**Product**
Fixed-wing unmanned aircraft for surveillance.

**Who needs it, and why**
- Survey firms, coast watch and border services that must watch an area for most of a working day.
- They fly from short strips, with a crew of two and one van.

**What it must do**
- Carry 10 kg of payload, camera included.
- Stay up for 6 hours.
- Cruise at 90 km/h or faster.
- Fly on, straight and under control, if an engine or motor stops.
- Keep its controls alive for at least 1 hour after the main power supply fails.
- Take 3 g in flight and on landing, at full mass.
- Stop within 150 m of touching down at 25 m/s on dry tarmac. Short grass must also be usable.

**Limits**
- Take-off mass: 65 kg at most.
- Span: 4.5 m at most. Length: 3.5 m at most.
- Taken apart with hand tools, no piece longer than 2.2 m.

**What it must carry**
- The customers' stabilised camera turret: 112 mm across, 168 mm deep, 1.5 kg, 12 V and 15 W.
- It hangs from four M4 threads on a 64 mm square.
- It must see straight down, and out to the horizon on both sides.
- Other payload rides inside, near the turret, and must be reachable in the field.

**Environment**
- Up to 45 °C in full sun; light rain; dust.

**Volume and cost**
- 24 aircraft a year.
- A middle-priced product. Cost matters, and tooling must pay for itself over a small run. Reliability comes before the last kilogram.
- Processes and suppliers are open.

---

**Six hours with 10 kg**

I size for 58 kg at take-off. Batteries lose at once: 2.9 kW at the shaft for 6 h is 17 kWh, or some 85 kg at 0.2 kWh/kg. Petrol does it with two 5.8 l tanks and a 0.25 l header tank: 11.85 l × 0.74 = 8.8 kg.

At 3 g, each half wing lifts 58 × 9.81 × 3 / 2 = 853 N. I use the same load on each main wheel.

**Two engines on one line**

One engine can't meet the engine-out demand. Two on the wing must stand over 0.5 m from the middle to clear the pod, so 100 N from the survivor would yaw the aircraft with 50 N·m. I put one at each end of the pod, on one thrust line, and that moment disappears.

Each is a bought 120 cc opposed twin of 5 kW at 7,000 rpm, which is 6.8 N·m. It turns a 711 mm maple propeller directly. The rear propeller mirrors the front one, so their torques oppose. Rubber buffers isolate each engine from its 6 mm plywood firewall.

A central tail boom would cross the rear propeller, so two booms stand 1,168 mm apart. Each clears the blade tips by about 225 mm.

**A slow, removable wing**

The 4.00 m wing has about 1.38 m². At a lift coefficient of 1.4 it stalls at √(2 × 569 / (1.225 × 1.38 × 1.4)) = 22 m/s. Without its 432 mm tips it would stall near 24 m/s, too close to the 25 m/s touchdown. At 61 kg and 45 °C the whole wing comes about as close, with 23.6 m/s, so longer tips have to be worked out; the span limit leaves 0.5 m.

A cantilever wing would be cleaner. After subtracting the wing's own weight, about 720 N acts 0.69 m outside the root: 496 N·m. The 23.8 × 2.2 mm joiner has a section modulus of 740 mm³ and would see 670 MPa, above the 503 MPa of 7075-T6. So each wing gets a strut. With levers taken from the keels, it pulls with 720 × 0.82 / 0.71 / 0.40 = 2.1 kN, only 27 MPa at the tapped ends of its 12.7 × 3 mm tube. One aluminium bar joins both strut feet, so their sideways pulls cancel.

Outside the strut, the 28.6 × 2.2 mm main spar carries about 263 N·m, or 235 MPa. The fitting's cross pin lies on the neutral axis, where it costs hardly any bending strength.

**Bringing the tail's moment home**

The stabilizer has 0.30 m². At 30 m/s and a lift coefficient of 1.3 it makes 215 N, hence about 130 N·m at each boom's root. A 44.45 × 0.9 mm tube of 6061-T6 takes that at 99 MPa, against a yield of 276 MPa.

The boom slides 197 mm into a sleeve. Two cross tubes pin the sleeve to aluminium ribs, and a rectangular tube carries the moment inboard as twist. At the root, the joiner and a 25.4 × 1.7 mm incidence rod stand 158 mm apart, so each takes 820 N from it. The rod's bending stress is about 152 MPa.

**A frame first, then skins**

A laminated shell would be lighter, but it needs hand lay-up and curing, and hatches would cut its load path. I let a laser-cut birch frame carry the loads and hang 1.2 mm ASA skins on it. At 24 sets a year I expect a forming plug to pay, and an injection mould of this size not to. Forming asks for draft, so the pod splits into halves and the wing into upper and lower skins.

- Ribs are plywood, but 6061 at wing roots and booms.
- Main spars and booms are sawn from drawn tube, rear spars from spruce.
- Spruce stringers support the skins. In the tail they keep the bays under 50 mm wide, against buckling in the sun.
- Control surfaces are windowed cedar between 0.4 mm plywood skins.
- Fairings, tail sockets and curved rims are printed in ASA.
- Plates and brackets are laser-cut. Spinners and pipe ends are spun.

**Landing, stopping and steering**

The main gear is one bent bow of 9.53 mm 7075-T6. Two bars clamp it, so no hole weakens its most bent part. At the clamp, 853 N × 0.288 m on a 72 mm width gives 225 MPa. Splaying legs may raise that to about 280 MPa, to be tested.

Each bought brake gives 5 N·m, or 82 N at the tyre. The two stop 58 kg from 25 m/s in 18.1 kJ / 164 N = 110 m with both engines cut. If each 90 g drum took half that energy, it would warm by about 210 K, so repeated landings need a pause.

The nose wheel carries about 117 N and trails its steering axis by 31 mm. Turning it against friction of 0.8 needs 2.9 N·m. Its servo gives 3.2 N·m continuously and 9.6 N·m stalled. The spindle runs in two 6902 bearings.

**Surfaces and servos**

Outside the propellers' wash, the ailerons are the hardest to move: 551 Pa × 0.074 m² × 0.078 m × 0.25 = 0.8 N·m. The standard servo gives 1.05 N·m continuously and 3.2 N·m at peak. Elevator, rudders and throttles use the same servo and the same 110 mm link with 28 mm arms.

With a single servo on the elevator, its failure would lose pitch control and could bring the aircraft down on someone. So the elevator is split into halves, each with three hinges and its own servo, lead and fuse. A half takes 0.46 N·m. The wash of both propellers, at 100 N each, adds 200 / 0.40 = 500 Pa and makes that 0.9 N·m. If one half jams, the other must first cancel it: after a jam at 10°, about 15° of its 25° are left. After a jam at full travel nothing is left that way, and whether the aircraft can still be held then has to be worked out.

**Heat, fuel and wires**

Bright aluminium shields surround the exhausts where they pass the ASA cowls. The pipes hang outside and blow outboard, away from the turret.

The tanks stand ahead of and behind the turret, at -104 and 314 mm from the leading edge. They feed in series and the rear one empties first, which moves the balance about 16 mm forward. The front tank then brings it back.

Each generator has its own fuse and diode. A 7.4 V, 10 Ah pack stands by for servos, ignitions, autopilot and receivers. The harness joins at screwed plugs in wing roots, tips and booms. Nothing mates blind: sockets hang on slack leads.

**Building and reaching things**

Floors are glued between the keels, then frames and firewalls, then the pod halves close round them. Steering, tanks, electronics and payload go in through openings, followed by gear, engines and cowls. The wings slide on the joiner and are locked with M5 screws. The bonded tail plugs in last, with two M5 bolts in each boom. Hatches open over tanks and payload; a latched cover opens over the electronics. The joiner and the incidence rod cross the rear hatch, so payload tray, turret and rear tank lift out only when the wings and these two are off. The tray comes out before the turret.

**Check against the brief**

- **Payload inside, near the turret:** met for place and reach; the straps that must hold it aren't in the model yet. Without fixings, 8.5 kg would lie loose above the turret, so a 6 mm plywood tray stands there on four posts close beside the keels. At 3 g it carries 8.5 × 9.81 × 3 = 250 N; over 156 mm that bends it with 4.9 N·m, or about 6 MPa; birch plywood takes some 29 MPa even across its grain. Two 25 mm straps are to tie the payload down through notches in the tray's edges. With the wings on, cases up to 130 mm wide, 100 mm long and 220 mm high pass through the hatch behind the joiner; longer ones go in with the wings off.
- **Payload 10 kg:** met for mass. The aircraft with turret is estimated at 40.8 kg; 8.5 kg more payload and full fuel make 58.1 kg. Harness, paint and glue may add 1 to 2 kg. Taken off the fuel, that could cost an hour, so the tanks stay full. At 61 kg the loads above grow by 5 %, which the metal parts can take.
- **Take-off mass 65 kg:** met, just over 60 kg even with those additions.
- **Six hours:** to be tested, and the weakest promise. At 0.5 kg/kWh the fuel allows 2.9 kW. With a propeller efficiency of 0.65 that needs a lift-to-drag ratio near 8.8 at 30 m/s and half fuel, after take-off at 61 kg, with struts, wheels and pipes in the wind. At 80 N of drag it would last only about 4.8 hours at that speed. So it must cruise at 27 m/s, and slow to 25 m/s as the fuel burns. Some 14 N of that drag comes from lift, so at 26 m/s 66 × 0.75 + 14 / 0.75 = 68 N takes 68 × 26 / 0.65 = 2.7 kW. The 0.2 kW left must cover generators, climb and reserve; if it doesn't, the tanks must grow, for which the mass limit leaves 4 kg.
- **Cruise 90 km/h:** to be tested. I aim for 97 km/h with full tanks, falling to 90 km/h as they empty. Both are only 1.2 times the stalling speed, or about 1.15 times at 61 kg and 45 °C, so gusts and turns must be tried too.
- **Engine out:** to be tested. One engine should give about 100 N at 30 m/s; drag may be 70 to 80 N, plus that of the stopped propeller.
- **Controls for 1 h:** met on rated capacity, 10 Ah / 5.7 A = 1.75 h, or 1.4 h at 80 % of it. That 80 % still lasts 1 h at up to 8 A.
- **3 g:** to be tested by proof loading at 61 kg. The metal parts worked out above stay below yield, but glued plywood joints are in the path.
- **Stop in 150 m:** to be tested. About 30 N of idle thrust would stretch 110 m to some 135 m, or 142 m at 61 kg. That leaves 0.3 s before the brakes bite, so both ignitions should be cut at touchdown, which makes it 116 m.
- **Span and length:** met, 4.00 m of 4.5 m and 3.08 m of 3.5 m.
- **Pieces under 2.2 m, hand tools:** met. The pod with spinners is 1.91 m long, the tail about 1.7 m each way.
- **Camera:** met, straight down and abeam. It hangs from its four M4 threads on the 64 mm square, and has a fused 12 V feed. Abeam, the pipes' undersides stay about 33 mm above its tilt axis. Wheels and legs block some oblique views.
- **Sun, rain, dust and grass:** to be tested.
- **Cost:** not costed. Parts, labour and tooling for 24 a year have to be priced before release.

design.py (build123d, millimetres) builds the pieces and their assembly, and ends with product, the parts list, where each made piece names the folder of its shop programs. Its other words: bodies: what moves as one, the first standing still; joins: how the copies of a body hold; joints: a tree, each at 0 in the pose drawn; stops: copies that meet at the end of a range; loops: pins that close a linkage; rolls: how it runs on the floor; cables: drawn only; order: each copy with the way it comes from, and how far; show: about six seconds of the product at work; along: threaded on before the wire is fixed; yearly: how many are made in a year; spec: the ratings, loads, sizes and flows of such a product; drives: what moves each axis; tools: tool points with their payload; balances: it walks, flies, swims or balances. Part 1 of 6:

FILE: design.py
"""Twin-boom push-pull observation UAV, extended wing. x: span, port side positive; y: aft, 0 at the wing's leading edge; z: up."""

import functools
import math
from bisect import bisect
from collections import defaultdict
from contextlib import contextmanager

from build123d import *


PORT, STARBOARD = 1, -1
SIDES = (PORT, STARBOARD)
LOW = (Align.CENTER, Align.CENTER, Align.MIN)
HIGH = (Align.CENTER, Align.CENTER, Align.MAX)
CLEAR = {3: 3.4, 4: 4.5, 5: 5.5, 6: 6.6, 8: 9}  # clearance holes
PITCH = {3: 0.5, 4: 0.7, 5: 0.8, 6: 1, 8: 1.25}
BOND = 0.12  # glue line under a formed skin
SEAM = 0.09  # half the glue line between two formed halves
GAP = 0.6  # round a cover that comes off
CABLE_HOLE, GROMMET = 12, (8, 16, 13.2, 2)  # its bore, flange and barb, and how thick those are
HARNESS_HOLE, RIB_GROMMET = 14, (10, 18, 15.2, 1.5)  # grommets keep the harness off the edges of the aluminium boom ribs
TEE_NUTS = {4: (5.5, 5.3, 6, 15, 1.1), 6: (8, 7.7, 7, 19, 1.3)}  # hole, barrel, height, flange and its thickness

POD = [  # y, half width, keel, crown, fullness above and below the waist
    (-1008, 46, 516, 614, 2.0, 2.0), (-1000, 68, 495, 629, 2.1, 2.1), (-986, 93, 465, 646, 2.3, 2.2), (-953, 117, 426, 666, 2.6, 2.5),
    (-890, 130, 392, 690, 3.1, 2.8), (-764, 142, 366, 721, 3.5, 3.3), (-590, 150, 357, 751, 3.7, 3.7), (-396, 155, 355, 771, 3.9, 3.9),
    (-198, 158, 357, 781, 4.2, 4.0), (0, 158, 362, 784, 4.5, 4.0), (198, 156, 372, 782, 4.7, 3.9), (396, 151, 394, 774, 4.7, 3.7),
    (554, 144, 424, 760, 4.6, 3.5), (644, 133, 452, 742, 4.2, 3.2), (685, 112, 475, 712, 3.4, 2.7), (704, 76, 493, 652, 2.4, 2.2), (712, 52, 510, 622, 2.1, 2.0)]
WAIST = 550  # height of the widest line, where the covers part
POD_DRAFT = 1.5
POD_WALL = 1.2
NOSE_Y, COWL_Y, COVER_Y, REAR_COWL_Y, TAIL_Y = -1000, -729, -222, 433, 704
COVER_CORNER = (-298, 690)  # the cover's rear edge slants from this y at the waist up to this z
CYLINDER_WINDOW = [(-926, 498), (-812, 498), (-812, 586), (-783, 598), (-787, 630), (-922, 624)]  # y, z
INLET = [(-991, 545), (-944, 532), (-939, 580), (-991, 582)]
VENT = [(-788, 442), (-750, 432), (-744, 541), (-780, 541)]
REAR_WINDOW = [(512, 498), (632, 498), (632, 640), (490, 640), (490, 596), (512, 586)]  # round the rear cylinders
SCOOP_AT = (580, 42)  # y, and the angle round the pod from the waist: a scoop on each shoulder of the rear cowl
SCOOP_ROWS = [(-46, 12, 33, 31), (-20, 10, 35, 31), (10, 4, 36, 30), (36, -4, 35, 24), (58, -12, 24, 13)]  # along the skin, the middle's height over it, half width, half height
SCOOP_WALL, SCOOP_HOLE, SCOOP_HOLE_DOWN = 1.6, (54, 49), 4.5
CHUTE, CHUTE_L, CHUTE_LEAN = (52, 34), 84, 26  # it leads a scoop's air down on the cylinder's fins
TRUMPET_HOLE = 56
HATCH_X, HATCHES = 81, {"tank hatch": (-208, 6), "hatch": (36, 421)}  # over the front tank, and over the payload and the rear tank
HATCH_ANGLES, HATCH_EDGE = {"tank hatch": (70, 70), "hatch": (80, 78)}, 8  # of the screws at each end
COWL_SCREWS = [(-741, -47), (-741, -80)]  # y and angle
REAR_UPPER_SCREWS = [(445, 12), (445, 50)]
REAR_LOWER_SCREWS = [(445, -12), (445, -72)]
FAR_SCREW = (505, -35)  # in the rear lower cowl, on a long tab
WAIST_SCREW = (646, 6)  # it ties the two rear cowls together
STAY_Y, STAY_T, STAY_PAD, STAY_ROOT, STAY_BOLTS, STAY_TAP = -852, 7.94, 7, (380, 416), (388, 408), 11  # it holds the lower cowl's belly from the firewall
TONGUE, TONGUE_LAP, TONGUE_Y = (26, 11, 1.52), 8, {"cowl": (-933, -797), "cover": (-765,)}  # cowl and cover reach behind each other's edge
RUBBER_WASHER, WASHER_FITTED = (4.3, 9, 1), 0.8  # under the screws of cowls and hatch
TAB = (44, 11, 4.76)  # nut tab bonded under the fixed shell
TAB_END, SHORT_TAB, LONG_TAB = 7, 28, 108  # from its end to the screw, and two other lengths
LATCH_Y = (-703, -331)
LATCH_PITCH = 10
LATCH_BASE, LATCH_KEEPER = -20, 9  # middle of each screw pair, from the waist
BACKING = (26, 9, 3.04)
STATIC_PORTS, STATIC_D = [(39, 28), (43, 18)], 5  # y and angle; they give the autopilot the outside pressure
STATIC_BARB = 12  # from the skin's outside
VENT_AT = (300, -55)  # here the one tank vent leaves the port belly, and runs down the leg, well under the exhausts and over the brake
BRAKE_LEAD_AT = (284, -55)  # here each brake's lead leaves the belly
DRAIN_AT, DRAIN_D = (-410, -86), 5  # spilt fuel and rain leave the lowest part of the belly on each side of the keelson
SWITCH_Y, SWITCH_ANGLE = (-470, -430), -11  # ignition switches on the port side
FILLER_AT, FILLER_D, FILLER_L = (-377, -80), 10, 18  # y and angle of the fuel filler, under the belly and clear of the pipes

# ---- Plywood frame inside the pod
FIREWALL_T, FRAME_T, KEEL_T = 6, 4, 6
FRONT_WALL_Y, NOSE_FRAME_Y, COVER_FRAME_Y, BAY_FRAME_Y, GEAR_FRAME_Y, REAR_WALL_Y = -728, -544, -214, -14, 218, 426  # front faces
GEAR_FRAME_T = 6
FRAMES = {"Nose frame": (NOSE_FRAME_Y, FRAME_T), "Cover frame": (COVER_FRAME_Y, FRAME_T), "Bay frame": (BAY_FRAME_Y, FRAME_T), "Gear frame": (GEAR_FRAME_Y, GEAR_FRAME_T)}
KEEL_X = 78  # inner face
KEEL_Z, KEEL_FRONT_TOP, LAP_Z = 410, 610, 490
SLOT_PLAY = 0.2
KEEL_SLOT = 4.4  # the narrowest closed slot that the laser cuts in a keel
TENON = 30
WALL_TENONS = (470, 575)
FRAME_LEG, FRAME_RIM, FRAME_TOP, FRAME_FOOT = 10, 14, 24, 32  # what the windows leave of a frame: beside each keel, along the skin, at the crown and at the belly
TANK_FLOOR_L = BAY_FRAME_Y - COVER_FRAME_Y - FRAME_T
FLOORS = {  # front, rear, underside, thickness
    "Nose floor": (FRONT_WALL_Y + FIREWALL_T, -625, 420, 6), "Steering deck": (FRONT_WALL_Y + FIREWALL_T, NOSE_FRAME_Y, 484, 9), "Battery deck": (FRONT_WALL_Y + FIREWALL_T, NOSE_FRAME_Y, 542, 4),
    "Avionics deck": (NOSE_FRAME_Y + FRAME_T, COVER_FRAME_Y, 540, 6), "Tank floor": (COVER_FRAME_Y + FRAME_T, BAY_FRAME_Y, 446, 4),
    "Payload floor": (BAY_FRAME_Y + FRAME_T, GEAR_FRAME_Y, 420, 6), "Rear tank floor": (GEAR_FRAME_Y + GEAR_FRAME_T, GEAR_FRAME_Y + GEAR_FRAME_T + TANK_FLOOR_L, 446, 4)}
STRAP_W, STRAP_T = 25, 1.2
TANK, TANK_SHIFT = (140, 176, 250), 8  # 5.8 l; each stands toward the middle, clear of its hatch's tabs
BATTERY, BATTERY_X, BATTERY_STRAP_Y = (46, 140, 48), 53, -612
DOUBLER, DOUBLER_TOP = (66, 62, 3.42), 22
DOUBLER_SCREWS = [(y, z) for y in (-25, 25) for z in (-31, -2)]  # from the joiner
ROD_DOUBLER, ROD_DOUBLER_SCREWS = (-24, 24, -40, 22), [(-15, -31), (15, -31)]  # from the incidence rod
KEELSON_Y, KEELSON_T, KEELSON_H = (-650, 28), 9, 14  # both pod halves are bonded on it
KEEL_WINDOWS = [(-662, -562, 442, 472), (-524, -392, 424, 526), (-376, -236, 442, 516), (-190, -38, 461, 487), (16, 190, 546, 702), (20, 154, 440, 510),  # from and to in y, and in z
                (-704, -560, 504, 530), (-704, -560, 560, 594), (-526, -392, 560, 594), (-376, -244, 560, 588), (-190, -38, 390, 430), (304, 404, 390, 434)]
TANK_WINDOWS = [[(-190, 508), (-36, 508), (-36, 660), (-128, 574), (-190, 574)], [(256, 472), (406, 472), (406, 722), (314, 722), (256, 664)]]  # in the keels, beside each tank
WALL_HOLES = [(106, 610), (106, 510)]
HEADER_TANK, HEADER_PITCH = (80, 80, 44), 56  # it hangs under the avionics deck
BARB_D, BARB_L = 5, 8
HEADER_ELBOW = (22, 7)  # aft of the middle and over the roof: the main tanks' line leaves at the highest point, and takes the air with it
HEADER_PICK_UP, HEADER_FILL = 9, 26  # from the floor's middle to each engine's barb, and to the filler's

# ---- Wing
WING_Z, ROOT_X, PANEL, TIP = 736, 210, 1358, 432
DIHEDRAL = 0.5
ROOT_BOX, TIP_BOX = 314, 232  # from the leading edge to the rear spar's back
ROOT_CROWN, TIP_CROWN = 58, 47  # the height that the upper curve's front handles are shares of
SKIN = 1.2
REAR_HALF = 11  # half the thickness at every rear spar
FLAT_SLOPE, BACK_SLOPE = 2.5, 11.5  # of the flat underside, and of the upper side at the rear spar
FLAT_FROM = 0.3
DROOP = (BACK_SLOPE - FLAT_SLOPE) / 2
HINGE_GAP = 1.5
FLAP_CHORD, RUDDER_CHORD = 78, 100
SWEEP = math.degrees(math.atan((ROOT_BOX - TIP_BOX) / PANEL))
SPAR_Y, SPAR_Z, SPAR_D, SPAR_WALL = 100, 14, 28.575, 2.2
JOINER_D, JOINER_WALL, JOINER_IN, TIP_JOINER_IN = 23.812, 2.2, 160, 140
LOCK_X = 40  # from each end of the panel to the screw that locks a joiner
PEG_Y, PEG_Z, PEG_D, PEG_WALL, PEG_IN = 258, 4.5, 25.4, 1.7, 23.5  # the incidence rod takes the tail's moment into the keels
TORQUE_BOX, TORQUE_BOX_R, TORQUE_BOX_AT = (63.5, 25.4, 1.2), 0.5, (200, 4.3)  # it carries that moment from the boom to the root rib
STRINGER, NOSE_STRIP = (5, 8), 9  # spruce keeps the skins from buckling, and cedar backs their seam
TAIL_STRINGER = (4, 6)  # no bay of the tail's skins is wider than 47, so that they stay flat 45 K over the shop's warmth
UPPER_STRINGERS, LOWER_STRINGERS = (0.14, 0.27, 0.43, 0.57, 0.72), (0.19, 0.48, 0.81)  # shares of the box
TIP_PEG_Y, TIP_PEG_D, TIP_PEG_IN = 190, 6, 20
WIRE_Y, LEAD_Y, PLUG_D, PLUG_GRIP = 128, 52, 16, 6.35  # the harness runs behind the spar, the probe's lead ahead of it
PLUG_THREAD = (12, 1, 9)  # each socket hangs on a slack lead, and is screwed on its plug before the parts are pushed home
SOCKET_HOLE = 22  # the socket then stands free in this, and takes none of the joint's play
REAR_SPAR_W = 12
BOOM_X, FAIRING_W, FAIRING_Y = 584, 56, 138
STRUT_X = 580
BOOM_RIB, BUNG_T = 4.76, 6
METAL_RIBS = ("Root rib", "Inner boom rib", "Outer boom rib")
RIBS = {  # inner face from the root, thickness. The incidence rod ends against the first bay rib
    "Root rib": (1, PLUG_GRIP), "Bay rib A": (PEG_IN + 0.5, 3), "Bay rib B": (88, 3), "Inner rib": (152, 4), "Bay rib C": (216, 3), "Bay rib D": (279, 3),
    "Inner boom rib": (BOOM_X - ROOT_X - FAIRING_W / 2 - BOND - BOOM_RIB, BOOM_RIB), "Outer boom rib": (BOOM_X - ROOT_X + FAIRING_W / 2 + BOND, BOOM_RIB),
    "Strut rib": (STRUT_X + 10, 4), "Panel rib A": (695, 3), "Servo rib": (800, 4), "Panel rib B": (945, 3), "Outer rib": (1070, 4), "Panel rib C": (1210, 3), "Tip rib": (PANEL - 7, 6)}
STUB_IN, STUB_SWEEP, STUB_EDGE, STUB_TAIL, STUB_BLEND = 40, 0.45, 5, 6.5, 9
TIP_ROWS = [(-40, 0, -1, 1), (200, 0, 4, 1), (320, 0, 8, 1), (370, 0.5, 20, 0.95), (400, 4, 46, 0.8), (420, 13, 73, 0.56), (TIP, 25, 93, 0.32)]  # x, cut from nose and tail, thickness
TIP_TILT = 1.1  # the tip's skins part along its chord
PROBE_X, PROBE_D = 177, 20
PITOT_Y, PITOT_CASE, PITOT_DROP, PITOT_REACH = 212, (30, 12, 14), 26, 62  # under each tip, where the flat underside lines the air up with its tube
TIP_STRIP_L, EDGE_STRIP, RIM_FROM, RIM_BOND = 153, 14, 341, 0.25  # cedar backs the straight seams of a tip, and a printed rim its curved one
TIP_RIBS = {"Tip root rib": (1, 6), "Tip inner rib": (PROBE_X - PROBE_D / 2 - BOND - 4, 4)}
AILERON_HINGES, AILERON_HORN = (60, 330, 620, 890), 490  # along the aileron
END_GAP = 2
COVERING, COVERING_BOND = 0.4, 0.05  # control surfaces and trailing edges are cedar cores between two birch plywood skins
CORE_SPAR, CORE_EDGE, CORE_RIB, CORE_BLOCK, CORE_END = 9, 8, 5, 20, 12  # what a core's windows leave: at its nose and its tail, between them, at a hinge or horn, and at each end
CORE_PITCH, CORE_CORNER = 76, 6.35  # from rib to rib at most

# ---- Struts
STRUT_D, STRUT_WALL = 12.7, 3
STRUT_FOOT = (166, 436)  # x, z
STRUT_TOP = (130, -32)  # rear face of the fitting and the bolt's height, in the panel
FITTING_W, FITTING_RING, FITTING_EAR, FITTING_SLOT = 19.05, 39, (86, -46), 7
TIE_T, TIE_H, TIE_SCREW_X = 9.53, 20, 60
STRUT_BOLT = 8  # class 12.9: at 3 g each strut pulls with 2.1 kN
ROD_END_REACH, ROD_END_THREAD, ROD_END_OUT, ROD_END_W, ROD_END_EYE, ROD_END_BALL = 42, 25, 26, 12, (24, 9), 15.88  # ISO 12240-4, series K, M8

BOOM_D, BOOM_WALL, BOOM_SLOPE = 44.45, 0.9, 3
BOOM_EXIT, BOOM_FREE = (523, 728), 981  # where the boom leaves the wing's fairing, and its free length
SLEEVE_D, SLEEVE_WALL, SLEEVE_L, BOOM_IN, BOOM_TAIL_IN = 47.625, 1.4, 385, 200, 228
MOUTH_L = 3  # the fairing's mouth guides the boom into the sleeve
CROSS_D, CROSS_AT = 12.7, (-372, -260)  # two tubes pin the sleeve between the boom ribs
BOOM_PINS = (40, 80)
LEAD_HOLE = 10  # a servo's plug passes
FAIRING_ROWS = [(-SLEEVE_L, 56, 26, 27.5, 6), (-300, 56, 27, 27, 9), (-210, 56, 27, 27, 15), (-110, 54, 26.5, 26.5, 22), (0, 52, 26, 26, 25.5)]  # along the boom, width, above, below, corner
FAIRING_WALL, FAIRING_LAND, FAIRING_FLOOR = 1.6, 18, 2  # the fairing is hollow in its corners, and four lands hold the sleeve
SOCKET_ROWS = [(0, 25), (60, 26), (130, 26), (220, 25), (295, 20), (348, 13), (380, 5)]  # along the boom, radius
SPOT_FACE = 25.4
AERIAL_AT = -357  # along the boom
STAB_Y, STAB_Z, STAB_BOX = 150, -10, 190  # from the boom's entry into the tail socket
STAB_SPAN = 2 * (BOOM_X - 30)
STAB_SPAR_Y, STAB_SPAR_D, STAB_SPAR_IN, STAB_WIRE_Y = 36, 15.875, 52.5, 15  # the spars of stabilizer and fin pass through both walls of the boom
STAB_PEG_Y = 150
STAB_RIBS = (1, 220, 480)  # from each end
STAB_STRINGERS = (0.29, 0.47, 0.7)  # shares of the box, under both skins
ELEVATOR_HINGES, ELEVATOR_HORN = (50, 161, 481), 237  # along each half, from the middle
FIN_LEAN = 29.5
FIN_ROOT, FIN_TIP = 40, 514  # along the fin, from the stabilizer's plane
FIN_BACK = 366  # rear spar's back, from the boom's entry
FIN_ROWS = [(0, 26, 1), (240, 102, 1), (400, 152, 1), (466, 174, 1), (494, 192, 0.82), (FIN_TIP, 224, 0.42)]  # along, leading edge, thickness
FIN_SPAR_Y, FIN_SPAR_D, FIN_SPAR_IN, FIN_PEG_Y, FIN_WIRE_Y = 208, 12.7, 62.5, 326, 158
FIN_RIBS = {"Fin root rib": (FIN_ROOT + 1, 4), "Fin middle rib": (290, 4), "Fin top rib": (440, 4)}
FIN_STRINGERS, FIN_STRINGER_L = (0.15, 0.28, 0.41, 0.535, 0.655, 0.81), 418
TRAY_STRINGER = {"stabilizer": STAB_STRINGERS[1], "fin": FIN_STRINGERS[4]}  # it stops short of the servo's tray
SHORT_STRINGER_L, TRAY_CLEAR = 288, 42
FIN_BACK_TOP, FIN_LEAD_Y = 466, 270
RUDDER_FROM, RUDDER_SPAN = 14, 480
RUDDER_HINGES, RUDDER_HORN = (52, 242, 440), 127

# ---- Servos and links
LINK, ARM, ARM_T = 110, 28, 3.04  # every linkage is the same parallelogram
ARM_TOP = 16.5
LINKS = {  # thread, the lever's thickness, the ball and its width, from the ball to the shank's end, thread in the shank, the ball's screw
    "Servo": (3, ARM_T, 7, 8, 21, 8, 12), "Steering servo": (4, 4.76, 9, 10, 24, 10, 16)}  # the M4 rod buckles at 800 N, twice what the servo's saver passes
LINK_PIECES = {"Servo": ("Pushrod", "Ball link", "Link ball"), "Steering servo": ("Steering rod", "Steering link", "Steering ball")}
SERVO_ABOVE, SERVO_EAR_T = 10, 2.5  # the case over its ears
SERVOS = {  # case: length, width and depth under the ears; from its end to the shaft; over the ears; between the holes, along and across
    "Servo": (40.4, 20, 26.7, 10.1, 54.5, 49.5, 10), "Steering servo": (65, 30, 38, 15, 82, 75, 17)}
SERVO, SERVO_AXIS = SERVOS["Servo"][:3], SERVOS["Servo"][3]
CONNECTOR, CONNECTOR_AT = (8.5, 4, 30), (18, -7)  # bonded on each flight servo's side
TRAY_FACE = REAR_HALF - 0.04  # from the servo's axis to the skin's outside
TRAY_LID, TRAY_OPENING = (-23, 44, -42, 40), (-20, 40, -30, 27)  # along the link, along the hinge
TRAY_T, TRAY_LUG, GASKET_T, GASKET_FITTED = 2.9, 14, 1, 0.7  # the lid is a whole number of printed layers
TRAY_SCREWS = [(x, z) for z in (-36, 34) for x in (-12, 33)]
HORN_SLOT = (27, 51)  # behind the hinge
HINGE_D, HINGE_L = 4.8, 24

# ---- Engines and propellers
THRUST_Z = 563
BUFFER_AT, BUFFER_H, MOUNT_T, STANDOFF_D, STANDOFF_L = 58, 20, 4.76, 12.7, 57.6
ENGINE_BOLTS = 40
CYLINDER_AT, HUB_FACE, ENGINE_HALF = 58, 194, 156
CARB_AT, CARB_MOUTH = (-95, 92), -128
CARB_BARB = (-14, -92)  # on the carburettor's back, across from the throttle lever and away from the exhaust
EXHAUST_X, EXHAUST_AT, EXHAUST_END = 78, 94, -126
EXHAUST_FLANGE, FLANGE_Y, SHIELD_PITCH = (52, 30, 7), -47, 41
SHIELD, SHIELD_R, SHIELD_T, SHIELD_GAP = (54, -49, 37), 15, 0.91, 5  # a bright band keeps each exhaust's heat off the cowl: its width, its ends along the crankshaft, and the air round it
SHIELD_EDGE = {"front": (95, 36.5, 26), "rear": (70, 17, 19)}  # it ends just outside the skin: depth, and slope across and along
SHIELD_TAB, SHIELD_BEND, SHIELD_NECK = (30, 11), 1, 3  # the band is butt-welded shut, so that its ends can't flap
THROTTLE_X = 14  # the servo's ears
BRACKET_T, BRACKET_R, BRACKET_H, BRACKET_FLANGE, BRACKET_L = 4.76, 6, 44, 32, 80  # with its servo it rings well above the engine's top speed
BRACKET_SCREWS = [(-8, -84), (-8, -106)]
IGNITION, IGNITION_UP, IGNITION_PITCH = (80, 38, 24), 102, 64
BUFFER_STUD = 10
PLATE_WAIST = 56
PROP_D, PROP_HUB_T = 711, 28
PROP_ANGLE = {"front": 6.5, "rear": 15}
PROP_BOLTS, PROP_PILOT = 15, 10
BLADE = [  # radius, chord, thickness, pitch angle, fullness, how much it is an aerofoil, sweep back; 28 x 10 inch, which takes 5 kW at 6900 rpm and 30 m/s
    (0, 62, 33, 0, 4, 0, 0), (22, 58, 32, 2, 3.6, 0, 0), (62, 45, 21, 15, 2.3, 0.3, 0), (100, 49, 14, 18, 2, 0.7, -2), (150, 55, 10.5, 15.1, 2, 1, -5), (200, 56, 8.2, 11.4, 2, 1, -6),
    (250, 51, 6.6, 9.2, 2, 1, -5), (298, 41, 5.2, 7.7, 2, 1, -2), (334, 28, 4.2, 6.9, 2, 1, 2), (PROP_D / 2, 13, 3.2, 6.5, 2, 1, 6)]
BACKPLATE_T, WASHER_T = 4, 4.76
SPINNER_D, SPINNER_T, SPINNER_RIM = 125, 1.52, 2
BACKPLATE_D, RIM_GROOVE, RIM_LEAD_IN = 128, 3, 0.5  # the cone's rim stands in a groove, whose lip holds the slotted skirt in at speed
SPINNER_ROWS = [(0, 62.5), (12, 61), (30, 54), (50, 42.5), (70, 28.5), (86, 15.5), (95, 7.5)]  # from the base, radius
BLADE_SLOT, BLADE_SLOT_R = (54, 34), 3.048
TRUMPET_L, TRUMPET_D, THROAT_D = 62, 50, 24
TRUMPET_THREAD = (30, 1.5, 9)  # diameter, pitch, length
PILOT_L = 50

# ---- Exhausts
PIPE_X, PIPE_D, PIPE_WALL, SPUN_WALL = 177, 60.325, 0.9, 0.91
FRONT_PIPE = (-790, 377, 462)  # mouth y, axis z, length of the barrel
REAR_PIPE = (452, 387, 318)
BELLY_L = {"front": 126, "rear": 0}  # the front barrel is welded from two lengths
CONE_L, NECK_L, NECK_D, CAP_L = 185, 35, 28.575, 34
OUTLET_D, OUTLET_L, OUTLET_ANGLE, OUTLET_FROM_END = 19.05, 16, 35, 16  # short stubs that blow outboard and down, away from the turret
HOSE_D, HOSE_PITCH, HOSE_WALL = 37, 7, 0.4
HOSE_LEAD = {"front": 70, "rear": 50}
HOSE_DROP = 45
HOSE_SAG = {"front": (140, -962, 352), "rear": (112, 570, 372)}  # the middle handle of each hose's curve
CLAMP_UP, CLAMP_T, CLAMP_EAR = 48, 1, 25  # the last from the pipe's axis to the ear's inboard face
CLAMP_Y = {"front": (-595, -290), "rear": (-1, 240)}
POST_D, HOSE_LAP = 12.7, 18

# ---- Landing gear
MAIN_AXLE, MAIN_TYRE = (316, 311, 61), (122, 46, 66)  # x, y, z; diameter, width, rim
BOW_T, BOW_R, BOW_ANGLE, BOW_Y, BOW_FLAT, BOW_TAB_X = 9.53, 58, 57, 223, 29.5, 258
BOW_CHORD, BOW_END_Z = (72, 34), 34
GEAR_PLATE, GEAR_WAIST, GEAR_BOLTS = (2 * (KEEL_X + KEEL_T - BOND), 130, 9.53), 96, (20, 39.5)
GEAR_WINDOWS, GEAR_WINDOW_Y = [(-74, -32), (-14, 14), (32, 74)], 26  # from and to in x
BOW_CLAMP = (16, 94, 12.7)  # two bars hold the bow, which has no hole where it bends most
CHEEK, CHEEK_Y, CHEEK_PITCH, CHEEK_BOLTS = (34, 70, 3.04), 48, 18, (435, 459)  # four cheeks hang that plate on the keels
AXLE_D = 10
BRAKE_D, BRAKE_W, BRAKE_LUG = 56, 30, (16, 38, 14)
BRAKE_SCREWS, BRAKE_TAP = [(-9, -17), (9, -17)], 9  # through the bow's foot, from the axle
TIE_W, TIE_BAND, LEG_TIES = 4, 1, {"Knee tie": 304, "Vent tie": 180}  # along the leg
BEARING_6800, BEARING_6902 = (10, 19, 5, 12.9), (15, 28, 7, 19.2)  # bore, outside, width, over the inner ring
BEARING_PRESS = 0.01  # the seats are so much smaller than the outer rings
SPACER_L, SPACER_D = 11.4, 12.7
MAIN_HUB_W, NOSE_HUB_W = (n * SPACER_L + 2 * BEARING_6800[2] for n in (2, 1))
AXLE_COLLAR, AXLE_SPIGOT = 22, (14, 7.5)
PIN_HEAD, PIN_TAP = (15, 2.5), 12
STEER_Y = -681
NOSE_AXLE, NOSE_TYRE = (-650, 49), (98, 38, 52)
FORK_PIVOT, SHOCK_LOW, SHOCK_TOP = (-721, 113), (-676, 122), (-653, 312)
FORK_IN, FORK_T = NOSE_HUB_W + 2 * SPACER_L, 4.76
LEG_T, LEG_TOP = 18.9, 366
LEG_PLATE = 19.05  # rolled plate may be thicker than the fork and the shock's clevis allow, so the leg is faced to its width
HOUSING_D, HOUSING_FLANGE, HOUSING_BOLTS, HOUSING_FLANGE_T = 35, 66, 27, 4  # it stands in two floors, and lifts out with spindle and disc
SPINDLE_D, SPINDLE_BORE, SPIGOT_D, SPINDLE_IN, COLLAR_T = 15, 8, 14, 32, 2
STEER_DISC_D, STEER_HUB_D, STEER_PIN, CROSS_PIN = 69, 24, 5.2, 4
FORK_TRAVEL = 30

# ---- Avionics and payload
MOUNT_H = 15
AVIONICS_TRAY, AVIONICS_MOUNTS = (146, 308, 4), (60, 140)
BOARD, BOARD_CORNER, BOARD_HOLES, BOARD_Y, BOARD_UP = (130, 100, 1.6), 3, (60, 45), 84, 10
UNITS = {"Autopilot": ((44, 94, 30), (-40, -22)), "Data modem": ((54, 80, 20), (36, -56)), "Receiver": ((50, 28, 14), (26, -116)), "Satellite receiver": ((50, 50, 16), (-34, -104)),
         "Servo regulator": ((60, 36, 20), (36, 8))}
TURRET_Y, TURRET_D, TURRET_BOLTS, PAYLOAD_MOUNTS = 100, 112, 32, (58, 58)
PAYLOAD_T, TURRET_BASE, TURRET_DROP, TURRET_BALL = 3.04, 56, 118, 100
PAYLOAD_TRAY, TRAY_POSTS = (140, 172, 6), (60, 78)  # it carries the other payload over the turret, on four posts like the pipes'


# ======================================================================== Shapes that several pieces share
def tan(degrees):
    return math.tan(math.radians(degrees))


def polar(radius, degrees):
    return radius * math.cos(math.radians(degrees)), radius * math.sin(math.radians(degrees))


def frame(origin, x, z):
    return Location(Plane(origin=origin, x_dir=x, z_dir=z))


def point(place, *at):
    return (place * Pos(*at)).position


def way(place, *along):
    return point(place, *along) - place.position


def sided(side, place, flip="y"):
    """The place on that side. On the starboard side the piece is mirrored in its own flip axis, or is symmetric in it."""
    if side == PORT:
        return place
    across = lambda v: Vector(-v.X, v.Y, v.Z)
    return frame(across(place.position), across(way(place, -1 if flip == "x" else 1, 0, 0)), across(way(place, 0, 0, -1 if flip == "z" else 1)))


def handed(side, shape, plane=Plane.YZ):
    with BuildPart() as piece:
        add(shape if side == PORT else mirror(shape, plane, mode=Mode.PRIVATE))
    return piece.part


def between(rows, at):
    """The row at that station, on curves that pass through all rows and never overshoot them."""
    k = min(max(bisect([r[0] for r in rows], at) - 1, 0), len(rows) - 2)
    rate = lambda i, j: (rows[i + 1][j] - rows[i][j]) / (rows[i + 1][0] - rows[i][0])

    def slope(i, j):
        if i in (0, len(rows) - 1):
            return rate(min(i, len(rows) - 2), j)
        p, q = rate(i - 1, j), rate(i, j)
        return 2 * p * q / (p + q) if p * q > 0 else 0

    h = rows[k + 1][0] - rows[k][0]
    t = (at - rows[k][0]) / h
    return [(1 + 2 * t) * (1 - t) ** 2 * rows[k][j] + t * (1 - t) ** 2 * h * slope(k, j) + t * t * (3 - 2 * t) * rows[k + 1][j] + t * t * (t - 1) * h * slope(k + 1, j) for j in range(1, len(rows[0]))]


def curve(points):
    return Edge.make_spline([Vector(p) for p in points], parameters=list(range(len(points))))


def ring(*runs):
    """A closed wire through runs of points: two points give a line, more a smooth curve, and lines join the runs."""
    edges, runs = [], [[Vector(p) for p in run] for run in runs]
    for run, following in zip(runs, runs[1:] + runs[:1]):
        if len(run) > 1:
            edges.append(curve(run) if len(run) > 2 else Edge.make_line(*run))
        if (run[-1] - following[0]).length > 1e-6:
            edges.append(Edge.make_line(run[-1], following[0]))
    return Wire(edges)


def rounded_polygon(corners, radius):
    with BuildSketch(mode=Mode.PRIVATE) as sketch:
        turn = sum(a[0] * b[1] - a[1] * b[0] for a, b in zip(corners, corners[1:] + corners[:1]))
        Polygon(*(corners if turn > 0 else corners[::-1]), align=None)
        if radius:
            fillet(sketch.vertices(), radius)
    return sketch.sketch


def rounded_box(x0, x1, y0, y1, radius):
    return rounded_polygon([(x0, y0), (x1, y0), (x1, y1), (x0, y1)], radius)


def bore(place, d, depth, above=0):
    """A drill's cylinder along the place's -z."""
    return Solid.make_cylinder(d / 2, depth + above, Plane(place * Pos(0, 0, -depth)))


def turned(profile):
    """A solid of revolution about z from (radius, z) corners."""
    with BuildPart(mode=Mode.PRIVATE) as piece:
        with BuildSketch(Plane.XZ):
            add(rounded_polygon(profile, 0))
        revolve(axis=Axis.Z)
    return piece.part


def solid_of(profile):
    return turned([(0, profile[0][1]), *profile, (0, profile[-1][1])])


def tapped(place, d, depth):
    """A blind tapped hole along the place's -z, with the core drilled three pitches deeper."""
    core, deep = (d - PITCH[d]) / 2, depth + 3 * PITCH[d]
    return place * turned([(0, 0), (0, -deep - 0.6 * core), (core, -deep), (core, -depth), (d / 2, -depth), (d / 2, 0)])


def tube(d, wall, length):
    with BuildPart(mode=Mode.PRIVATE) as piece:
        with BuildSketch():
            Circle(d / 2)
            Circle(d / 2 - wall, mode=Mode.SUBTRACT)
        extrude(amount=length)
    return piece.part


# ---- The pod's surface
def pod_point(y, angle, above):
    half, keel, crown, full_above, full_below = between(POD, y)
    n, high = (full_above, crown - WAIST) if above else (full_below, WAIST - keel)
    c, s = polar(1, angle)
    r = (abs(c) ** n + abs(s) ** n) ** (-1 / n)
    x, z = half * r * c, high * r * s
    return Vector(x - tan(POD_DRAFT) * z * r * c, y, WAIST + (z - tan(POD_DRAFT) * x * r * s) * (1 if above else -1))


def pod_normal(y, angle, above):
    angle = min(max(angle, 0.2), 89.8)
    n = (pod_point(y + 0.1, angle, above) - pod_point(y - 0.1, angle, above)).cross(pod_point(y, angle + 0.1, above) - pod_point(y, angle - 0.1, above))
    return n.normalized() * (1 if above else -1)


@functools.cache
def quarter(y, above, inset=0.0, steps=12):
    """Points of the port side's section, from the waist to the crown or keel, inset under the outside."""
    points = []
    for k in range(steps + 1):
        over = y  # the station whose normal passes through this section
        for _ in range(3 if inset else 1):
            n = pod_normal(over, 90 * k / steps, above)
            over = y + n.Y * inset
        p = pod_point(over, 90 * k / steps, above) - n * inset
        points.append(Vector(p.X, y, p.Z))
    return (Vector(points[0].X, y, WAIST), *points[1:-1], Vector(0, y, points[-1].Z))


def stations(y0, y1):
    """Loft stations at even steps along the pod's side, and closer together at its blunt ends."""
    fine = [y0 + (y1 - y0) * k / 2000 for k in range(2001)]
    run = [0]
    for a, b in zip(fine, fine[1:]):
        run.append(run[-1] + math.hypot(b - a, 4 * (between(POD, b)[0] - between(POD, a)[0])))
    count = round(run[-1] / 22) if y0 < COWL_Y - 100 or y1 > REAR_COWL_Y + 100 else max(round(run[-1] / 45), 6)
    return [y0, *(fine[bisect(run, run[-1] * k / count)] for k in range(1, count)), y1]


def pod_solid(y0, y1, part, inset=0.0, skirt=0.0):
    """The "port", "upper" or "lower" half of the pod, inset under the outside, with a drafted skirt past the parting."""
    wires = []
    for y in stations(y0, y1):
        if part == "port":
            low, high = list(quarter(y, False, inset)), list(quarter(y, True, inset))
            high[0] = low[0]
            ends = [[high[-1] + Vector(-skirt, 0, skirt * tan(4))], [low[-1] + Vector(-skirt, 0, -skirt * tan(4))]]
            wires.append(ring(low[::-1], high, *(ends if skirt else [])))
        else:
            port = quarter(y, part == "upper", inset)
            starboard, down = [Vector(-p.X, y, p.Z) for p in port], -skirt if part == "upper" else skirt
            ends = [[starboard[0] + Vector(-skirt * tan(4), 0, down)], [port[0] + Vector(skirt * tan(4), 0, down)]]
            wires.append(ring(port, starboard[::-1], *(ends if skirt else [])))
    return Solid.make_loft(wires)


def on_pod(y, angle, side=PORT, out=0.0):
    """A place on the outside: z points out, x aft. The angle runs from the waist up, or down if negative."""
    n = pod_normal(y, abs(angle), angle > 0)
    return sided(side, frame(pod_point(y, abs(angle), angle > 0) + n * out, Vector(0, 1, 0) - n * n.Y, n))


def inside_z(x, y, above):
    """The height of the skin's inside at that x, less the glue line."""
    points = quarter(y, above, POD_WALL + BOND, 90)
    a, b = next(pair for pair in zip(points[::-1], points[-2::-1]) if pair[1].X > x)
    return a.Z + (b.Z - a.Z) * (x - a.X) / (b.X - a.X)


def on_waist(y, side):
    """A place that bridges the parting at the waist: z points out, x up."""
    n = (pod_normal(y, 0, True) + pod_normal(y, 0, False)).normalized()
    return sided(side, frame(pod_point(y, 0, True), (0, 0, 1), n))


# ---- Aerofoils, as (y, z) from the nose to the rear spar's back
def bezier(handles, t):
    while len(handles) > 1:
        handles = [(a[0] + (b[0] - a[0]) * t, a[1] + (b[1] - a[1]) * t) for a, b in zip(handles, handles[1:])]
    return handles[0]


def inset_curve(handles, inset, steps):
    points = []
    for k in range(steps + 1):
        t = (k / steps) ** 1.3
        (y, z), a, b = bezier(handles, t), bezier(handles, t - 1e-4), bezier(handles, t + 1e-4)
        step = math.dist(a, b)
        points.append((y + inset * (b[1] - a[1]) / step, z - inset * (b[0] - a[0]) / step))
    return [(points[0][0], 0), *points[1:-1], (handles[-1][0], handles[-1][1] - inset * math.hypot(1, (b[1] - a[1]) / (b[0] - a[0])))]


def humped(box, crown, inset=0.0, steps=16):
    """The wing's upper side."""
    return inset_curve([(0, 0), (1, 0.3 * crown), (0.12 * box, 0.68 * crown), (0.42 * box, 0.8 * crown), (0.72 * box, REAR_HALF + 0.28 * box * tan(BACK_SLOPE)), (box, REAR_HALF)], inset, steps)


def flat_sided(box, inset=0.0, way=1, steps=10):
    """The wing's underside and both sides of the tail surfaces: a curved nose, and one point at the end of the flat."""
    height = lambda share: REAR_HALF + (1 - share) * box * tan(FLAT_SLOPE)
    nose = inset_curve([(0, 0), (0.7, 0.6 * height(0.1)), (0.1 * box, height(0.1)), (FLAT_FROM * box, height(FLAT_FROM))], inset, steps)
    return [(y, way * z) for y, z in nose], [(box, way * (REAR_HALF - inset))]


def wing_box(x):
    return ROOT_BOX + (TIP_BOX - ROOT_BOX) * x / PANEL, ROOT_CROWN + (TIP_CROWN - ROOT_CROWN) * x / PANEL


def wing_foil(x, inset=0.0):
    """Runs of points round the wing's section at x from the root: over the top, and back along the underside."""
    nose, end = flat_sided(wing_box(x)[0], inset, -1)
    top = humped(*wing_box(x), inset)
    return [top, end, [*nose[:0:-1], top[0]]]


def tail_foil(box, inset=0.0):
    (top, top_end), (under, under_end) = flat_sided(box, inset), flat_sided(box, inset, -1)
    return [top, top_end, under_end, under[::-1]]


def at_x(x, runs, y=0.0, z=0.0):
    return ring(*[[(x, p[0] + y, p[1] + z) for p in run] for run in runs])


def trailing_edge(box, half=1.1):
    """The two corners that close the wing's section behind the rear spar."""
    y, z = box + 2 * HINGE_GAP + FLAP_CHORD, -(HINGE_GAP + FLAP_CHORD) * tan(DROOP)
    return [[(y, z + half)], [(y, z - half)]]


def spar_z(x):
    """The spar is level, and the panel rises round it."""
    return SPAR_Z - x * tan(DIHEDRAL)


PANEL_AT = Pos(ROOT_X, 0, WING_Z) * Rot(0, -DIHEDRAL, 0)
TIP_AT = PANEL_AT * Pos(PANEL + 0.4, 0, 0) * Rot(-TIP_TILT, 0, 0)
NOTCH = (BOOM_X - ROOT_X - FAIRING_W / 2 - BOND, BOOM_X - ROOT_X + FAIRING_W / 2 + BOND)
BOOM_AT = Pos(BOOM_X, *BOOM_EXIT) * Rot(-90 - BOOM_SLOPE, 0, 0)  # z runs aft, y down
TAIL_AT = Pos(point(BOOM_AT, 0, 0, BOOM_FREE))
STAB_AT = Pos(-STAB_SPAN / 2, TAIL_AT.position.Y + STAB_Y, TAIL_AT.position.Z + STAB_Z)
FIN_IN_TAIL = Pos(0, 0, STAB_Z) * Rot(0, FIN_LEAN - 90, 0)  # x runs up the fin
AILERON_SPAN = (PANEL - NOTCH[1]) / polar(1, SWEEP)[0] - 2 * END_GAP
ELEVATOR_SPAN = (STAB_SPAN - 3 * END_GAP) / 2  # of each half


def wing_back(x):
    """A place on the rear spar's back, in the panel: x runs along the spar."""
    return Pos(x, wing_box(x)[0], 0) * Rot(0, 0, -SWEEP)


AILERON_HINGE = wing_back(NOTCH[1]) * Pos(END_GAP, HINGE_GAP, 0)  # each in its own surface's frame
ELEVATOR_HINGE = Pos((STAB_SPAN + END_GAP) / 2, STAB_BOX + HINGE_GAP, 0)  # the port half's; the other is its mirror image
RUDDER_HINGE = Pos(RUDDER_FROM, FIN_BACK + HINGE_GAP, 0)


def link_frame(hinge, horn):
    """A linkage's frame at the servo's ears: x runs to the hinge, z along it, and the arms hang toward -y."""
    return hinge * Pos(horn - ARM_TOP + ARM_T / 2, 0, 0) * Rot(FLAT_SLOPE, 0, 0) * frame((0, -LINK, 0), (0, 1, 0), (1, 0, 0))


def on_tray(link, x=0.0, z=0.0):
    """A place on the flat skin under a servo: z points out."""
    return link * frame((x, -TRAY_FACE, z), (1, 0, 0), (0, -1, 0))


# ======================================================================== Pod
ENGINE_OFF = BUFFER_H + MOUNT_T + STANDOFF_L
ENGINES = {  # at the crankcase's back face: z runs out along the crankshaft, y up
    "front": frame((0, FRONT_WALL_Y - ENGINE_OFF, THRUST_Z), (1, 0, 0), (0, -1, 0)),
    "rear": frame((0, REAR_WALL_Y + FIREWALL_T + ENGINE_OFF, THRUST_Z), (-1, 0, 0), (0, 1, 0))}
PIPES = {"front": (*FRONT_PIPE, 1), "rear": (*REAR_PIPE, -1)}  # and the way that the gas runs along y
POSTS = [(y, PIPES[end][1] + CLAMP_UP) for end in PIPES for y in CLAMP_Y[end]]
VIEWS = {"side": Plane.YZ, "top": Plane.XY, "belly": Plane.XY}
JOINER_AT, PEG_AT = (SPAR_Y, WING_Z + SPAR_Z), (PEG_Y, WING_Z + PEG_Z)
PLUG_Z = 5
CHEEKS, BOW_TOP = (BOW_Y - CHEEK_Y, BOW_Y + CHEEK_Y), KEEL_Z - GEAR_PLATE[2]


def disc(at, d):
    with BuildSketch(mode=Mode.PRIVATE) as sketch:
        with Locations(at):
            Circle(d / 2)
    return sketch.sketch


def cover_outline(gap):
    """The red cover's lower and rear edges, seen from the side."""
    (y, z), top = COVER_CORNER, 900
    return rounded_polygon([(-1100, WAIST - gap), (y + gap, WAIST - gap), (COVER_Y + gap, z), (COVER_Y + gap, top), (-1100, top)], 16 + gap)


def cover_offcut():
    """What the cover loses behind its slanted edge."""
    with BuildSketch(mode=Mode.PRIVATE) as offcut:
        add(rounded_box(COVER_CORNER[0] - 60, COVER_Y + 30, WAIST - 30, COVER_CORNER[1] + 40, 0))
        add(cover_outline(-GAP / 2), mode=Mode.SUBTRACT)
    return offcut.sketch


def hatch_outline(name, gap):
    front, rear = HATCHES[name]
    return rounded_box(-HATCH_X - gap, HATCH_X + gap, front - gap, rear + gap, 20 + gap)


def hose_holes(end):
    """A slot round each hose's shield, through which a driver reaches its clip, and a hole that passes over the trumpet."""
    wide, back, ahead = SHIELD
    along = lambda z: point(ENGINES[end], 0, 0, z).Y
    slots = [centred(wide + 2 * SHIELD_GAP, ahead - back + 2 * SHIELD_GAP, SHIELD_R + SHIELD_GAP, (side * EXHAUST_X, along(EXHAUST_AT + (back + ahead) / 2))) for side in SIDES]
    return [*slots, disc((0, along(CARB_AT[1])), TRUMPET_HOLE)]


SCOOP_SEAT = on_pod(*SCOOP_AT)
CHUTE_WAY = Vector(polar(1, CHUTE_LEAN)[1], 0, polar(1, CHUTE_LEAN)[0])


def openings(shell):
    """What is routed out of each shell, by the view that shows its outline."""
    if shell == "pod":
        tie_y = GEAR_FRAME_Y - TIE_T / 2
        return {"side": [cover_outline(GAP / 2), disc(JOINER_AT, JOINER_D + 0.8), disc(PEG_AT, PEG_D + 0.8), disc((WIRE_Y, WING_Z + PLUG_Z), SOCKET_HOLE),
                         rounded_box(tie_y - 7, tie_y + 7, STRUT_FOOT[1] - 13, STRUT_FOOT[1] + 13, 4), *[disc(at, POST_D + 2) for at in POSTS]],
                "top": [hatch_outline(name, GAP / 2) for name in HATCHES],
                "belly": [disc((0, TURRET_Y), TURRET_D + 12), disc((0, STEER_Y), HOUSING_D + 14), centred(164, BOW_CLAMP[1] + 6, 8, (0, BOW_Y))]}
    front = [rounded_polygon(CYLINDER_WINDOW, 7), rounded_polygon(INLET, 8)]
    rear = [rounded_polygon(REAR_WINDOW, 7)]
    return {"cover": {"side": [*front, cover_offcut()]}, "cowl": {"side": [*front, rounded_polygon(VENT, 5)], "belly": hose_holes("front")},
            "rear upper": {"side": [*rear, centred(*SCOOP_HOLE, 8, (SCOOP_AT[0], SCOOP_SEAT.position.Z - SCOOP_HOLE_DOWN))]}, "rear lower": {"side": rear, "belly": hose_holes("rear")}}[shell]


def cutters(shell):
    solids = []
    for view, outlines in openings(shell).items():
        start, depth = {"side": (-250, 500), "top": (WAIST + 100, 200), "belly": (300, 220)}[view]
        solids += [Solid.extrude(VIEWS[view].offset(start) * face, VIEWS[view].z_dir * depth) for outline in outlines for face in outline.faces()]
    return solids


def screw_places(spots):
    return [on_pod(y, angle, side) for side in SIDES for y, angle in spots]

def latch_seat(y, side, up):
    """Under one pair of a latch's screws: z points out, x runs from screw to screw."""
    return on_waist(y, side) * Pos(up, 0, -abs(up) * tan(POD_DRAFT)) * Rot(0, math.copysign(POD_DRAFT, up), 0) * Rot(0, 0, 90 if up > 0 else 0)


def latch_screws(side, up):
    return [latch_seat(y, side, up) * Pos(k * LATCH_PITCH / 2, 0, 0) for y in LATCH_Y for k in (-1, 1)]


def hatch_screws(name):
    """y, angle, and the way to the fixed shell."""
    return [(y - toward * HATCH_EDGE, angle, toward) for y, angle, toward in zip(HATCHES[name], HATCH_ANGLES[name], (-1, 1))]


STAY_SEAT = frame(pod_point(STAY_Y, 90, False), (1, 0, 0), (0, *tuple(pod_normal(STAY_Y, 90, False))[1:]))


def shell_holes(shell, side=PORT):
    """Drilled square to the skin: place and diameter."""
    if shell == "pod":
        own = [(on_pod(y, SWITCH_ANGLE), 6.5) for y in SWITCH_Y] + [(on_pod(*FILLER_AT), FILLER_D + 0.5), (on_pod(*VENT_AT), 4.5)] if side == PORT else []
        return [(at, CLEAR[3]) for at in latch_screws(side, LATCH_BASE)] + [(on_pod(*at, side), STATIC_D) for at in STATIC_PORTS] + [(on_pod(*BRAKE_LEAD_AT, side), 3.5), (on_pod(*DRAIN_AT, side), DRAIN_D)] + own
    if shell == "cover":
        return [(at, CLEAR[3]) for s in SIDES for at in latch_screws(s, LATCH_KEEPER)]
    if shell in HATCHES:
        return [(at, CLEAR[4]) for at in screw_places([spot[:2] for spot in hatch_screws(shell)])]
    if shell == "cowl":
        return [(at, CLEAR[4]) for at in [*screw_places(COWL_SCREWS), STAY_SEAT]]
    spots, tab, far = (REAR_UPPER_SCREWS, WAIST_TAB, WAIST_SCREW) if shell == "rear upper" else (REAR_LOWER_SCREWS, tab_place(*TABS[-1], PORT), FAR_SCREW)
    in_line = tab * Pos(0, 0, (tab.inverse() * on_pod(*far)).position.Z)  # with the thread of a tab that bridges the skin's curve
    return [(at, CLEAR[4]) for at in screw_places(spots) + [sided(s, in_line) for s in SIDES]]


STUB_FACE = ROOT_X - 0.7


def stub_section(x, inside):
    """Runs of points round the wing's root, which grows toward the pod with draft and a swept nose."""
    thin, ahead = inside - (STUB_FACE - x) * tan(2.5), STUB_SWEEP * (STUB_FACE - x)
    top, under = ([(y - ahead * max(0, 1 - root[0] / (FLAT_FROM * ROOT_BOX)) ** 2, z) for (y, z), root in zip(wing_foil(0, thin)[k], wing_foil(0)[k])] for k in (0, 2))
    y, z = trailing_edge(ROOT_BOX, 0)[0][0]
    tail = [(y - STUB_TAIL + back, z + up) for back, up in (polar(STUB_TAIL - thin, 82 - 42.5 * k) for k in range(5))]
    return [[Vector(x, y, WING_Z + z) for y, z in run] for run in (top, tail, under)]


def blend_ball(outer, inner, beside):
    """The ball that touches the pod and the root's flank between two points: its centre, and the normals where it touches."""
    run, square = (outer - inner).normalized(), beside - outer
    flank, centre = (square - run * square.dot(run)).normalized(), outer
    for _ in range(4):
        target, low, high = outer + run * ((centre.X - outer.X - flank.X * STUB_BLEND) / run.X) + flank * STUB_BLEND, 0, 90
        for _ in range(16):
            angle = (low + high) / 2
            skin = pod_normal(target.Y, angle, True)
            centre = pod_point(target.Y - skin.Y * STUB_BLEND, angle, True) + skin * STUB_BLEND
            low, high = (angle, high) if centre.Z < target.Z else (low, angle)
    return outer + run * ((centre.X - outer.X - flank.X * STUB_BLEND) / run.X) + flank * STUB_BLEND, flank, skin


@functools.cache
def stub_blend():
    return [[blend_ball(*points) for points in zip(*runs)] for runs in zip(stub_section(STUB_FACE, 0), stub_section(STUB_IN, 0), stub_section(STUB_FACE, -1))]


def wing_stub(inset):
    """From its rounded edge, along its flank and through the blend, into the pod."""
    sections = [stub_section(STUB_FACE - STUB_EDGE + out, STUB_EDGE - up) for out, up in (polar(STUB_EDGE - inset, angle) for angle in (0, 30, 60, 90))]
    for share in (0, 0.25, 0.5, 0.75, 1):
        sections.append([[centre - (flank * (1 - share) + skin * share).normalized() * (STUB_BLEND + inset + 0.5 * (share == 1)) for centre, flank, skin in run] for run in stub_blend()])
    return Solid.make_loft([ring(*section) for section in [*sections, stub_section(STUB_IN, inset + 6)]], ruled=True)


SHELLS = {  # from, to, which half
    "pod": (COWL_Y + GAP / 2, REAR_COWL_Y - GAP / 2, "port"), "cover": (NOSE_Y, COVER_Y - GAP / 2, "upper"), "cowl": (NOSE_Y, COWL_Y - GAP / 2, "lower"),
    "rear upper": (REAR_COWL_Y + GAP / 2, TAIL_Y, "upper"), "rear lower": (REAR_COWL_Y + GAP / 2, TAIL_Y, "lower"),
    **{name: (front - 10, rear + 10, "upper") for name, (front, rear) in HATCHES.items()}}


@functools.cache
def shell_room(shell):
    """The room inside a shell, which is also the shape of its forming tool."""
    y0, y1, part = SHELLS[shell]
    room = pod_solid(y0 - (4 if y0 == NOSE_Y else 45), y1 + (4 if y1 == TAIL_Y else 45), part, POD_WALL, skirt=8)
    return room.fuse(wing_stub(POD_WALL)) if shell == "pod" else room


@functools.cache
def shell_blank(shell):
    """A shell as it is formed, before its openings are routed."""
    y0, y1, part = SHELLS[shell]
    with BuildPart() as blank:
        add(pod_solid(y0, y1, part))
        if shell == "pod":
            add(wing_stub(0))
        add(shell_room(shell), mode=Mode.SUBTRACT)
        with Locations((0, 0, WAIST)):
            Box(*((2 * SEAM, 3000, 1000) if shell == "pod" else (1000, 3000, GAP)), mode=Mode.SUBTRACT)
    return blank.part


@functools.cache
def routed_shell(shell):
    with BuildPart() as routed:
        add(shell_blank(shell))
        add(cutters(shell), mode=Mode.SUBTRACT)
    return routed.part


def drilled_shell(shell, side=PORT):
    with BuildPart() as piece:
        add(handed(side, routed_shell(shell)))
        add([bore(at, d, 5, 3) for at, d in shell_holes(shell, side)], mode=Mode.SUBTRACT)
    return piece.part


def make_pod_half(side):
    return drilled_shell("pod", side)


def make_top_cover():
    return drilled_shell("cover")


def make_lower_cowl():
    return drilled_shell("cowl")


def make_rear_upper_cowl():
    return drilled_shell("rear upper")


def make_rear_lower_cowl():
    return drilled_shell("rear lower")


def make_hatch(name):
    with BuildPart() as hatch:
        add(shell_blank(name))
        with BuildSketch(Plane.XY.offset(WAIST + 100)):
            add(hatch_outline(name, -GAP / 2))
        extrude(amount=200, mode=Mode.INTERSECT)
        add([bore(at, d, 5, 3) for at, d in shell_holes(name)], mode=Mode.SUBTRACT)
    return hatch.part


def scoop_hood(inset):
    with BuildPart(mode=Mode.PRIVATE) as hood:
        for k, (along, middle, wide, high) in enumerate(SCOOP_ROWS):
            with BuildSketch(Plane.YZ.offset(along - 2 * inset * (k == len(SCOOP_ROWS) - 1))):
                with Locations((0, middle)):
                    Ellipse(wide - inset, high - inset)
        loft()
    return hood.part


def scoop_chute(inset):
    mouth = Plane(SCOOP_SEAT.inverse() * frame(SCOOP_SEAT.position - CHUTE_WAY * CHUTE_L, (0, 1, 0), CHUTE_WAY))
    return Solid.extrude(mouth * centred(CHUTE[0] - 2 * inset, CHUTE[1] - 2 * inset, 10 - inset).face(), mouth.z_dir * (CHUTE_L + 60))


def make_air_scoop(side):
    """About its seat on the cowl: z points out, x aft. The hood is bonded on the skin, and the chute reaches through it."""
    cowl = SCOOP_SEAT.inverse() * pod_solid(*SHELLS["rear upper"], -BOND)
    with BuildPart(mode=Mode.PRIVATE) as chute:
        add(scoop_chute(0) & cowl)
        add(scoop_chute(SCOOP_WALL), mode=Mode.SUBTRACT)
    with BuildPart() as scoop:
        add(scoop_hood(0))
        add(scoop_hood(SCOOP_WALL) - SCOOP_SEAT.inverse() * pod_solid(*SHELLS["rear upper"], -BOND - SCOOP_WALL), mode=Mode.SUBTRACT)
        add([cowl, scoop_chute(SCOOP_WALL) & scoop_hood(SCOOP_WALL)], mode=Mode.SUBTRACT)
        add(chute.part)
    return handed(side, scoop.part, Plane.XZ)


def plate(outline, thickness, holes=(), cut_outs=()):
    """A flat piece on z = 0: holes are (x, y, diameter), cut-outs are sketches."""
    with BuildPart() as piece:
        with BuildSketch():
            add(outline)
            for cut_out in cut_outs:
                add(cut_out, mode=Mode.SUBTRACT)
            for x, y, d in holes:
                with Locations((x, y)):
                    Circle(d / 2, mode=Mode.SUBTRACT)
        extrude(amount=thickness)
    return piece.part


def centred(length, width, radius=0, at=(0, 0)):
    return rounded_box(at[0] - length / 2, at[0] + length / 2, at[1] - width / 2, at[1] + width / 2, radius)


def corners(x, y):
    return [(i * x, j * y) for i in (-1, 1) for j in (-1, 1)]


def make_nut_tab(length):
    return plate(rounded_box(-TAB_END, length - TAB_END, -TAB[1] / 2, TAB[1] / 2, 4), TAB[2], [(0, 0, 4)])


def make_cowl_tongue():
    return plate(rounded_box(-TONGUE_LAP, TONGUE[0] - TONGUE_LAP, -TONGUE[1] / 2, TONGUE[1] / 2, 4), TONGUE[2])


STAY_AT = frame((-STAY_T / 2, 0, 0), (0, 1, 0), (1, 0, 0))
STAY_FOOT = STAY_SEAT * Pos(0, 0, -POD_WALL - 2 * BOND)
STAY_HOLES = [(STAY_AT.inverse() * at, deep) for at, deep in ((STAY_FOOT, 7), *[(frame((0, FRONT_WALL_Y, z), (1, 0, 0), (0, 1, 0)), STAY_TAP) for z in STAY_BOLTS])]


def make_cowl_stay():
    """In the aircraft's y and z."""
    tip, heel = sorted(tuple(point(STAY_FOOT, 0, k * STAY_PAD, 0))[1:] for k in (-1, 1))
    with BuildPart() as stay:
        add(plate(rounded_polygon([tip, heel, *[(FRONT_WALL_Y, z) for z in STAY_ROOT], (tip[0], tip[1] + 14)], 0), STAY_T, [(-762, 397, 18), (-790, 395, 14)]))
        add([tapped(at, 4, deep) for at, deep in STAY_HOLES], mode=Mode.SUBTRACT)
    return stay.part


def make_backing_plate():
    return plate(centred(*BACKING[:2], 3), BACKING[2], [(k * LATCH_PITCH / 2, 0, 3) for k in (-1, 1)])


def bedded(skin, size, head):
    """A flat piece inside the port skin, whose points skin(along, across) gives from its origin. Its tail lies on the skin, and its head just clears it."""
    (length, wide, thick), seat = size, skin(0, 0)
    a, b = (skin(length - head - 1, k * wide / 2) for k in (-1, 1))
    normals = [(b - a).cross(skin(1 - head, k * wide / 2) - a).normalized() * sign for k in (-1, 1) for sign in (-1, 1)]
    outward = max(normals, key=lambda n: n.dot(seat - a) if n.dot(seat - Vector(0, seat.Y, WAIST)) > 0 else -length)
    origin = seat - outward * outward.dot(seat - a)
    return frame(origin, (a + b) / 2 - origin, outward) * Pos(0, 0, -thick - BOND / 2)


@functools.cache
def tab_place(y, angle, toward, length, side):
    """A nut tab under the screw at y, with its tail bonded under the fixed shell, which lies toward + or - y."""
    a_degree = (on_pod(y, angle + 0.5).position - on_pod(y, angle - 0.5).position).length
    bed = bedded(lambda u, v: on_pod(y + toward * u, angle + v / a_degree, out=-POD_WALL).position, (length, *TAB[1:]), TAB_END)
    return sided(side, bed * Pos(0, 0, BOND / 2) if length == LONG_TAB else bed)  # the long one bridges the skin's curve, and is pressed home in its glue


def over_waist(y, up, toward, size, head):
    """A flat piece that starts so high over the waist, and whose tail lies above or below it."""
    return bedded(lambda u, v: on_pod(y + v, angle_at(y, up + toward * u), out=-POD_WALL).position, size, head)


def angle_at(y, up):
    """The angle round the pod at that height over the waist, where the side is nearly upright."""
    return math.degrees(math.atan(up / abs(between(POD, y)[2 if up > 0 else 1] - WAIST)))


def tongue_place(y, shell):
    return over_waist(y, 0, -1 if shell == "cowl" else 1, TONGUE, TONGUE_LAP)


TABS = [(*spot, 1, TAB[0]) for spot in COWL_SCREWS] + [(*spot, -1, TAB[0]) for spot in REAR_UPPER_SCREWS + REAR_LOWER_SCREWS] + [(*FAR_SCREW, -1, LONG_TAB)]
HATCH_TABS = [(*spot, SHORT_TAB if spot[0] < BAY_FRAME_Y else TAB[0]) for name in HATCHES for spot in hatch_screws(name)]
TAB_NAMES = {SHORT_TAB: "Short nut tab", TAB[0]: "Nut tab", LONG_TAB: "Long nut tab"}
WAIST_TAB = over_waist(WAIST_SCREW[0], on_pod(*WAIST_SCREW).position.Z - WAIST, -1, TAB, TAB_END)
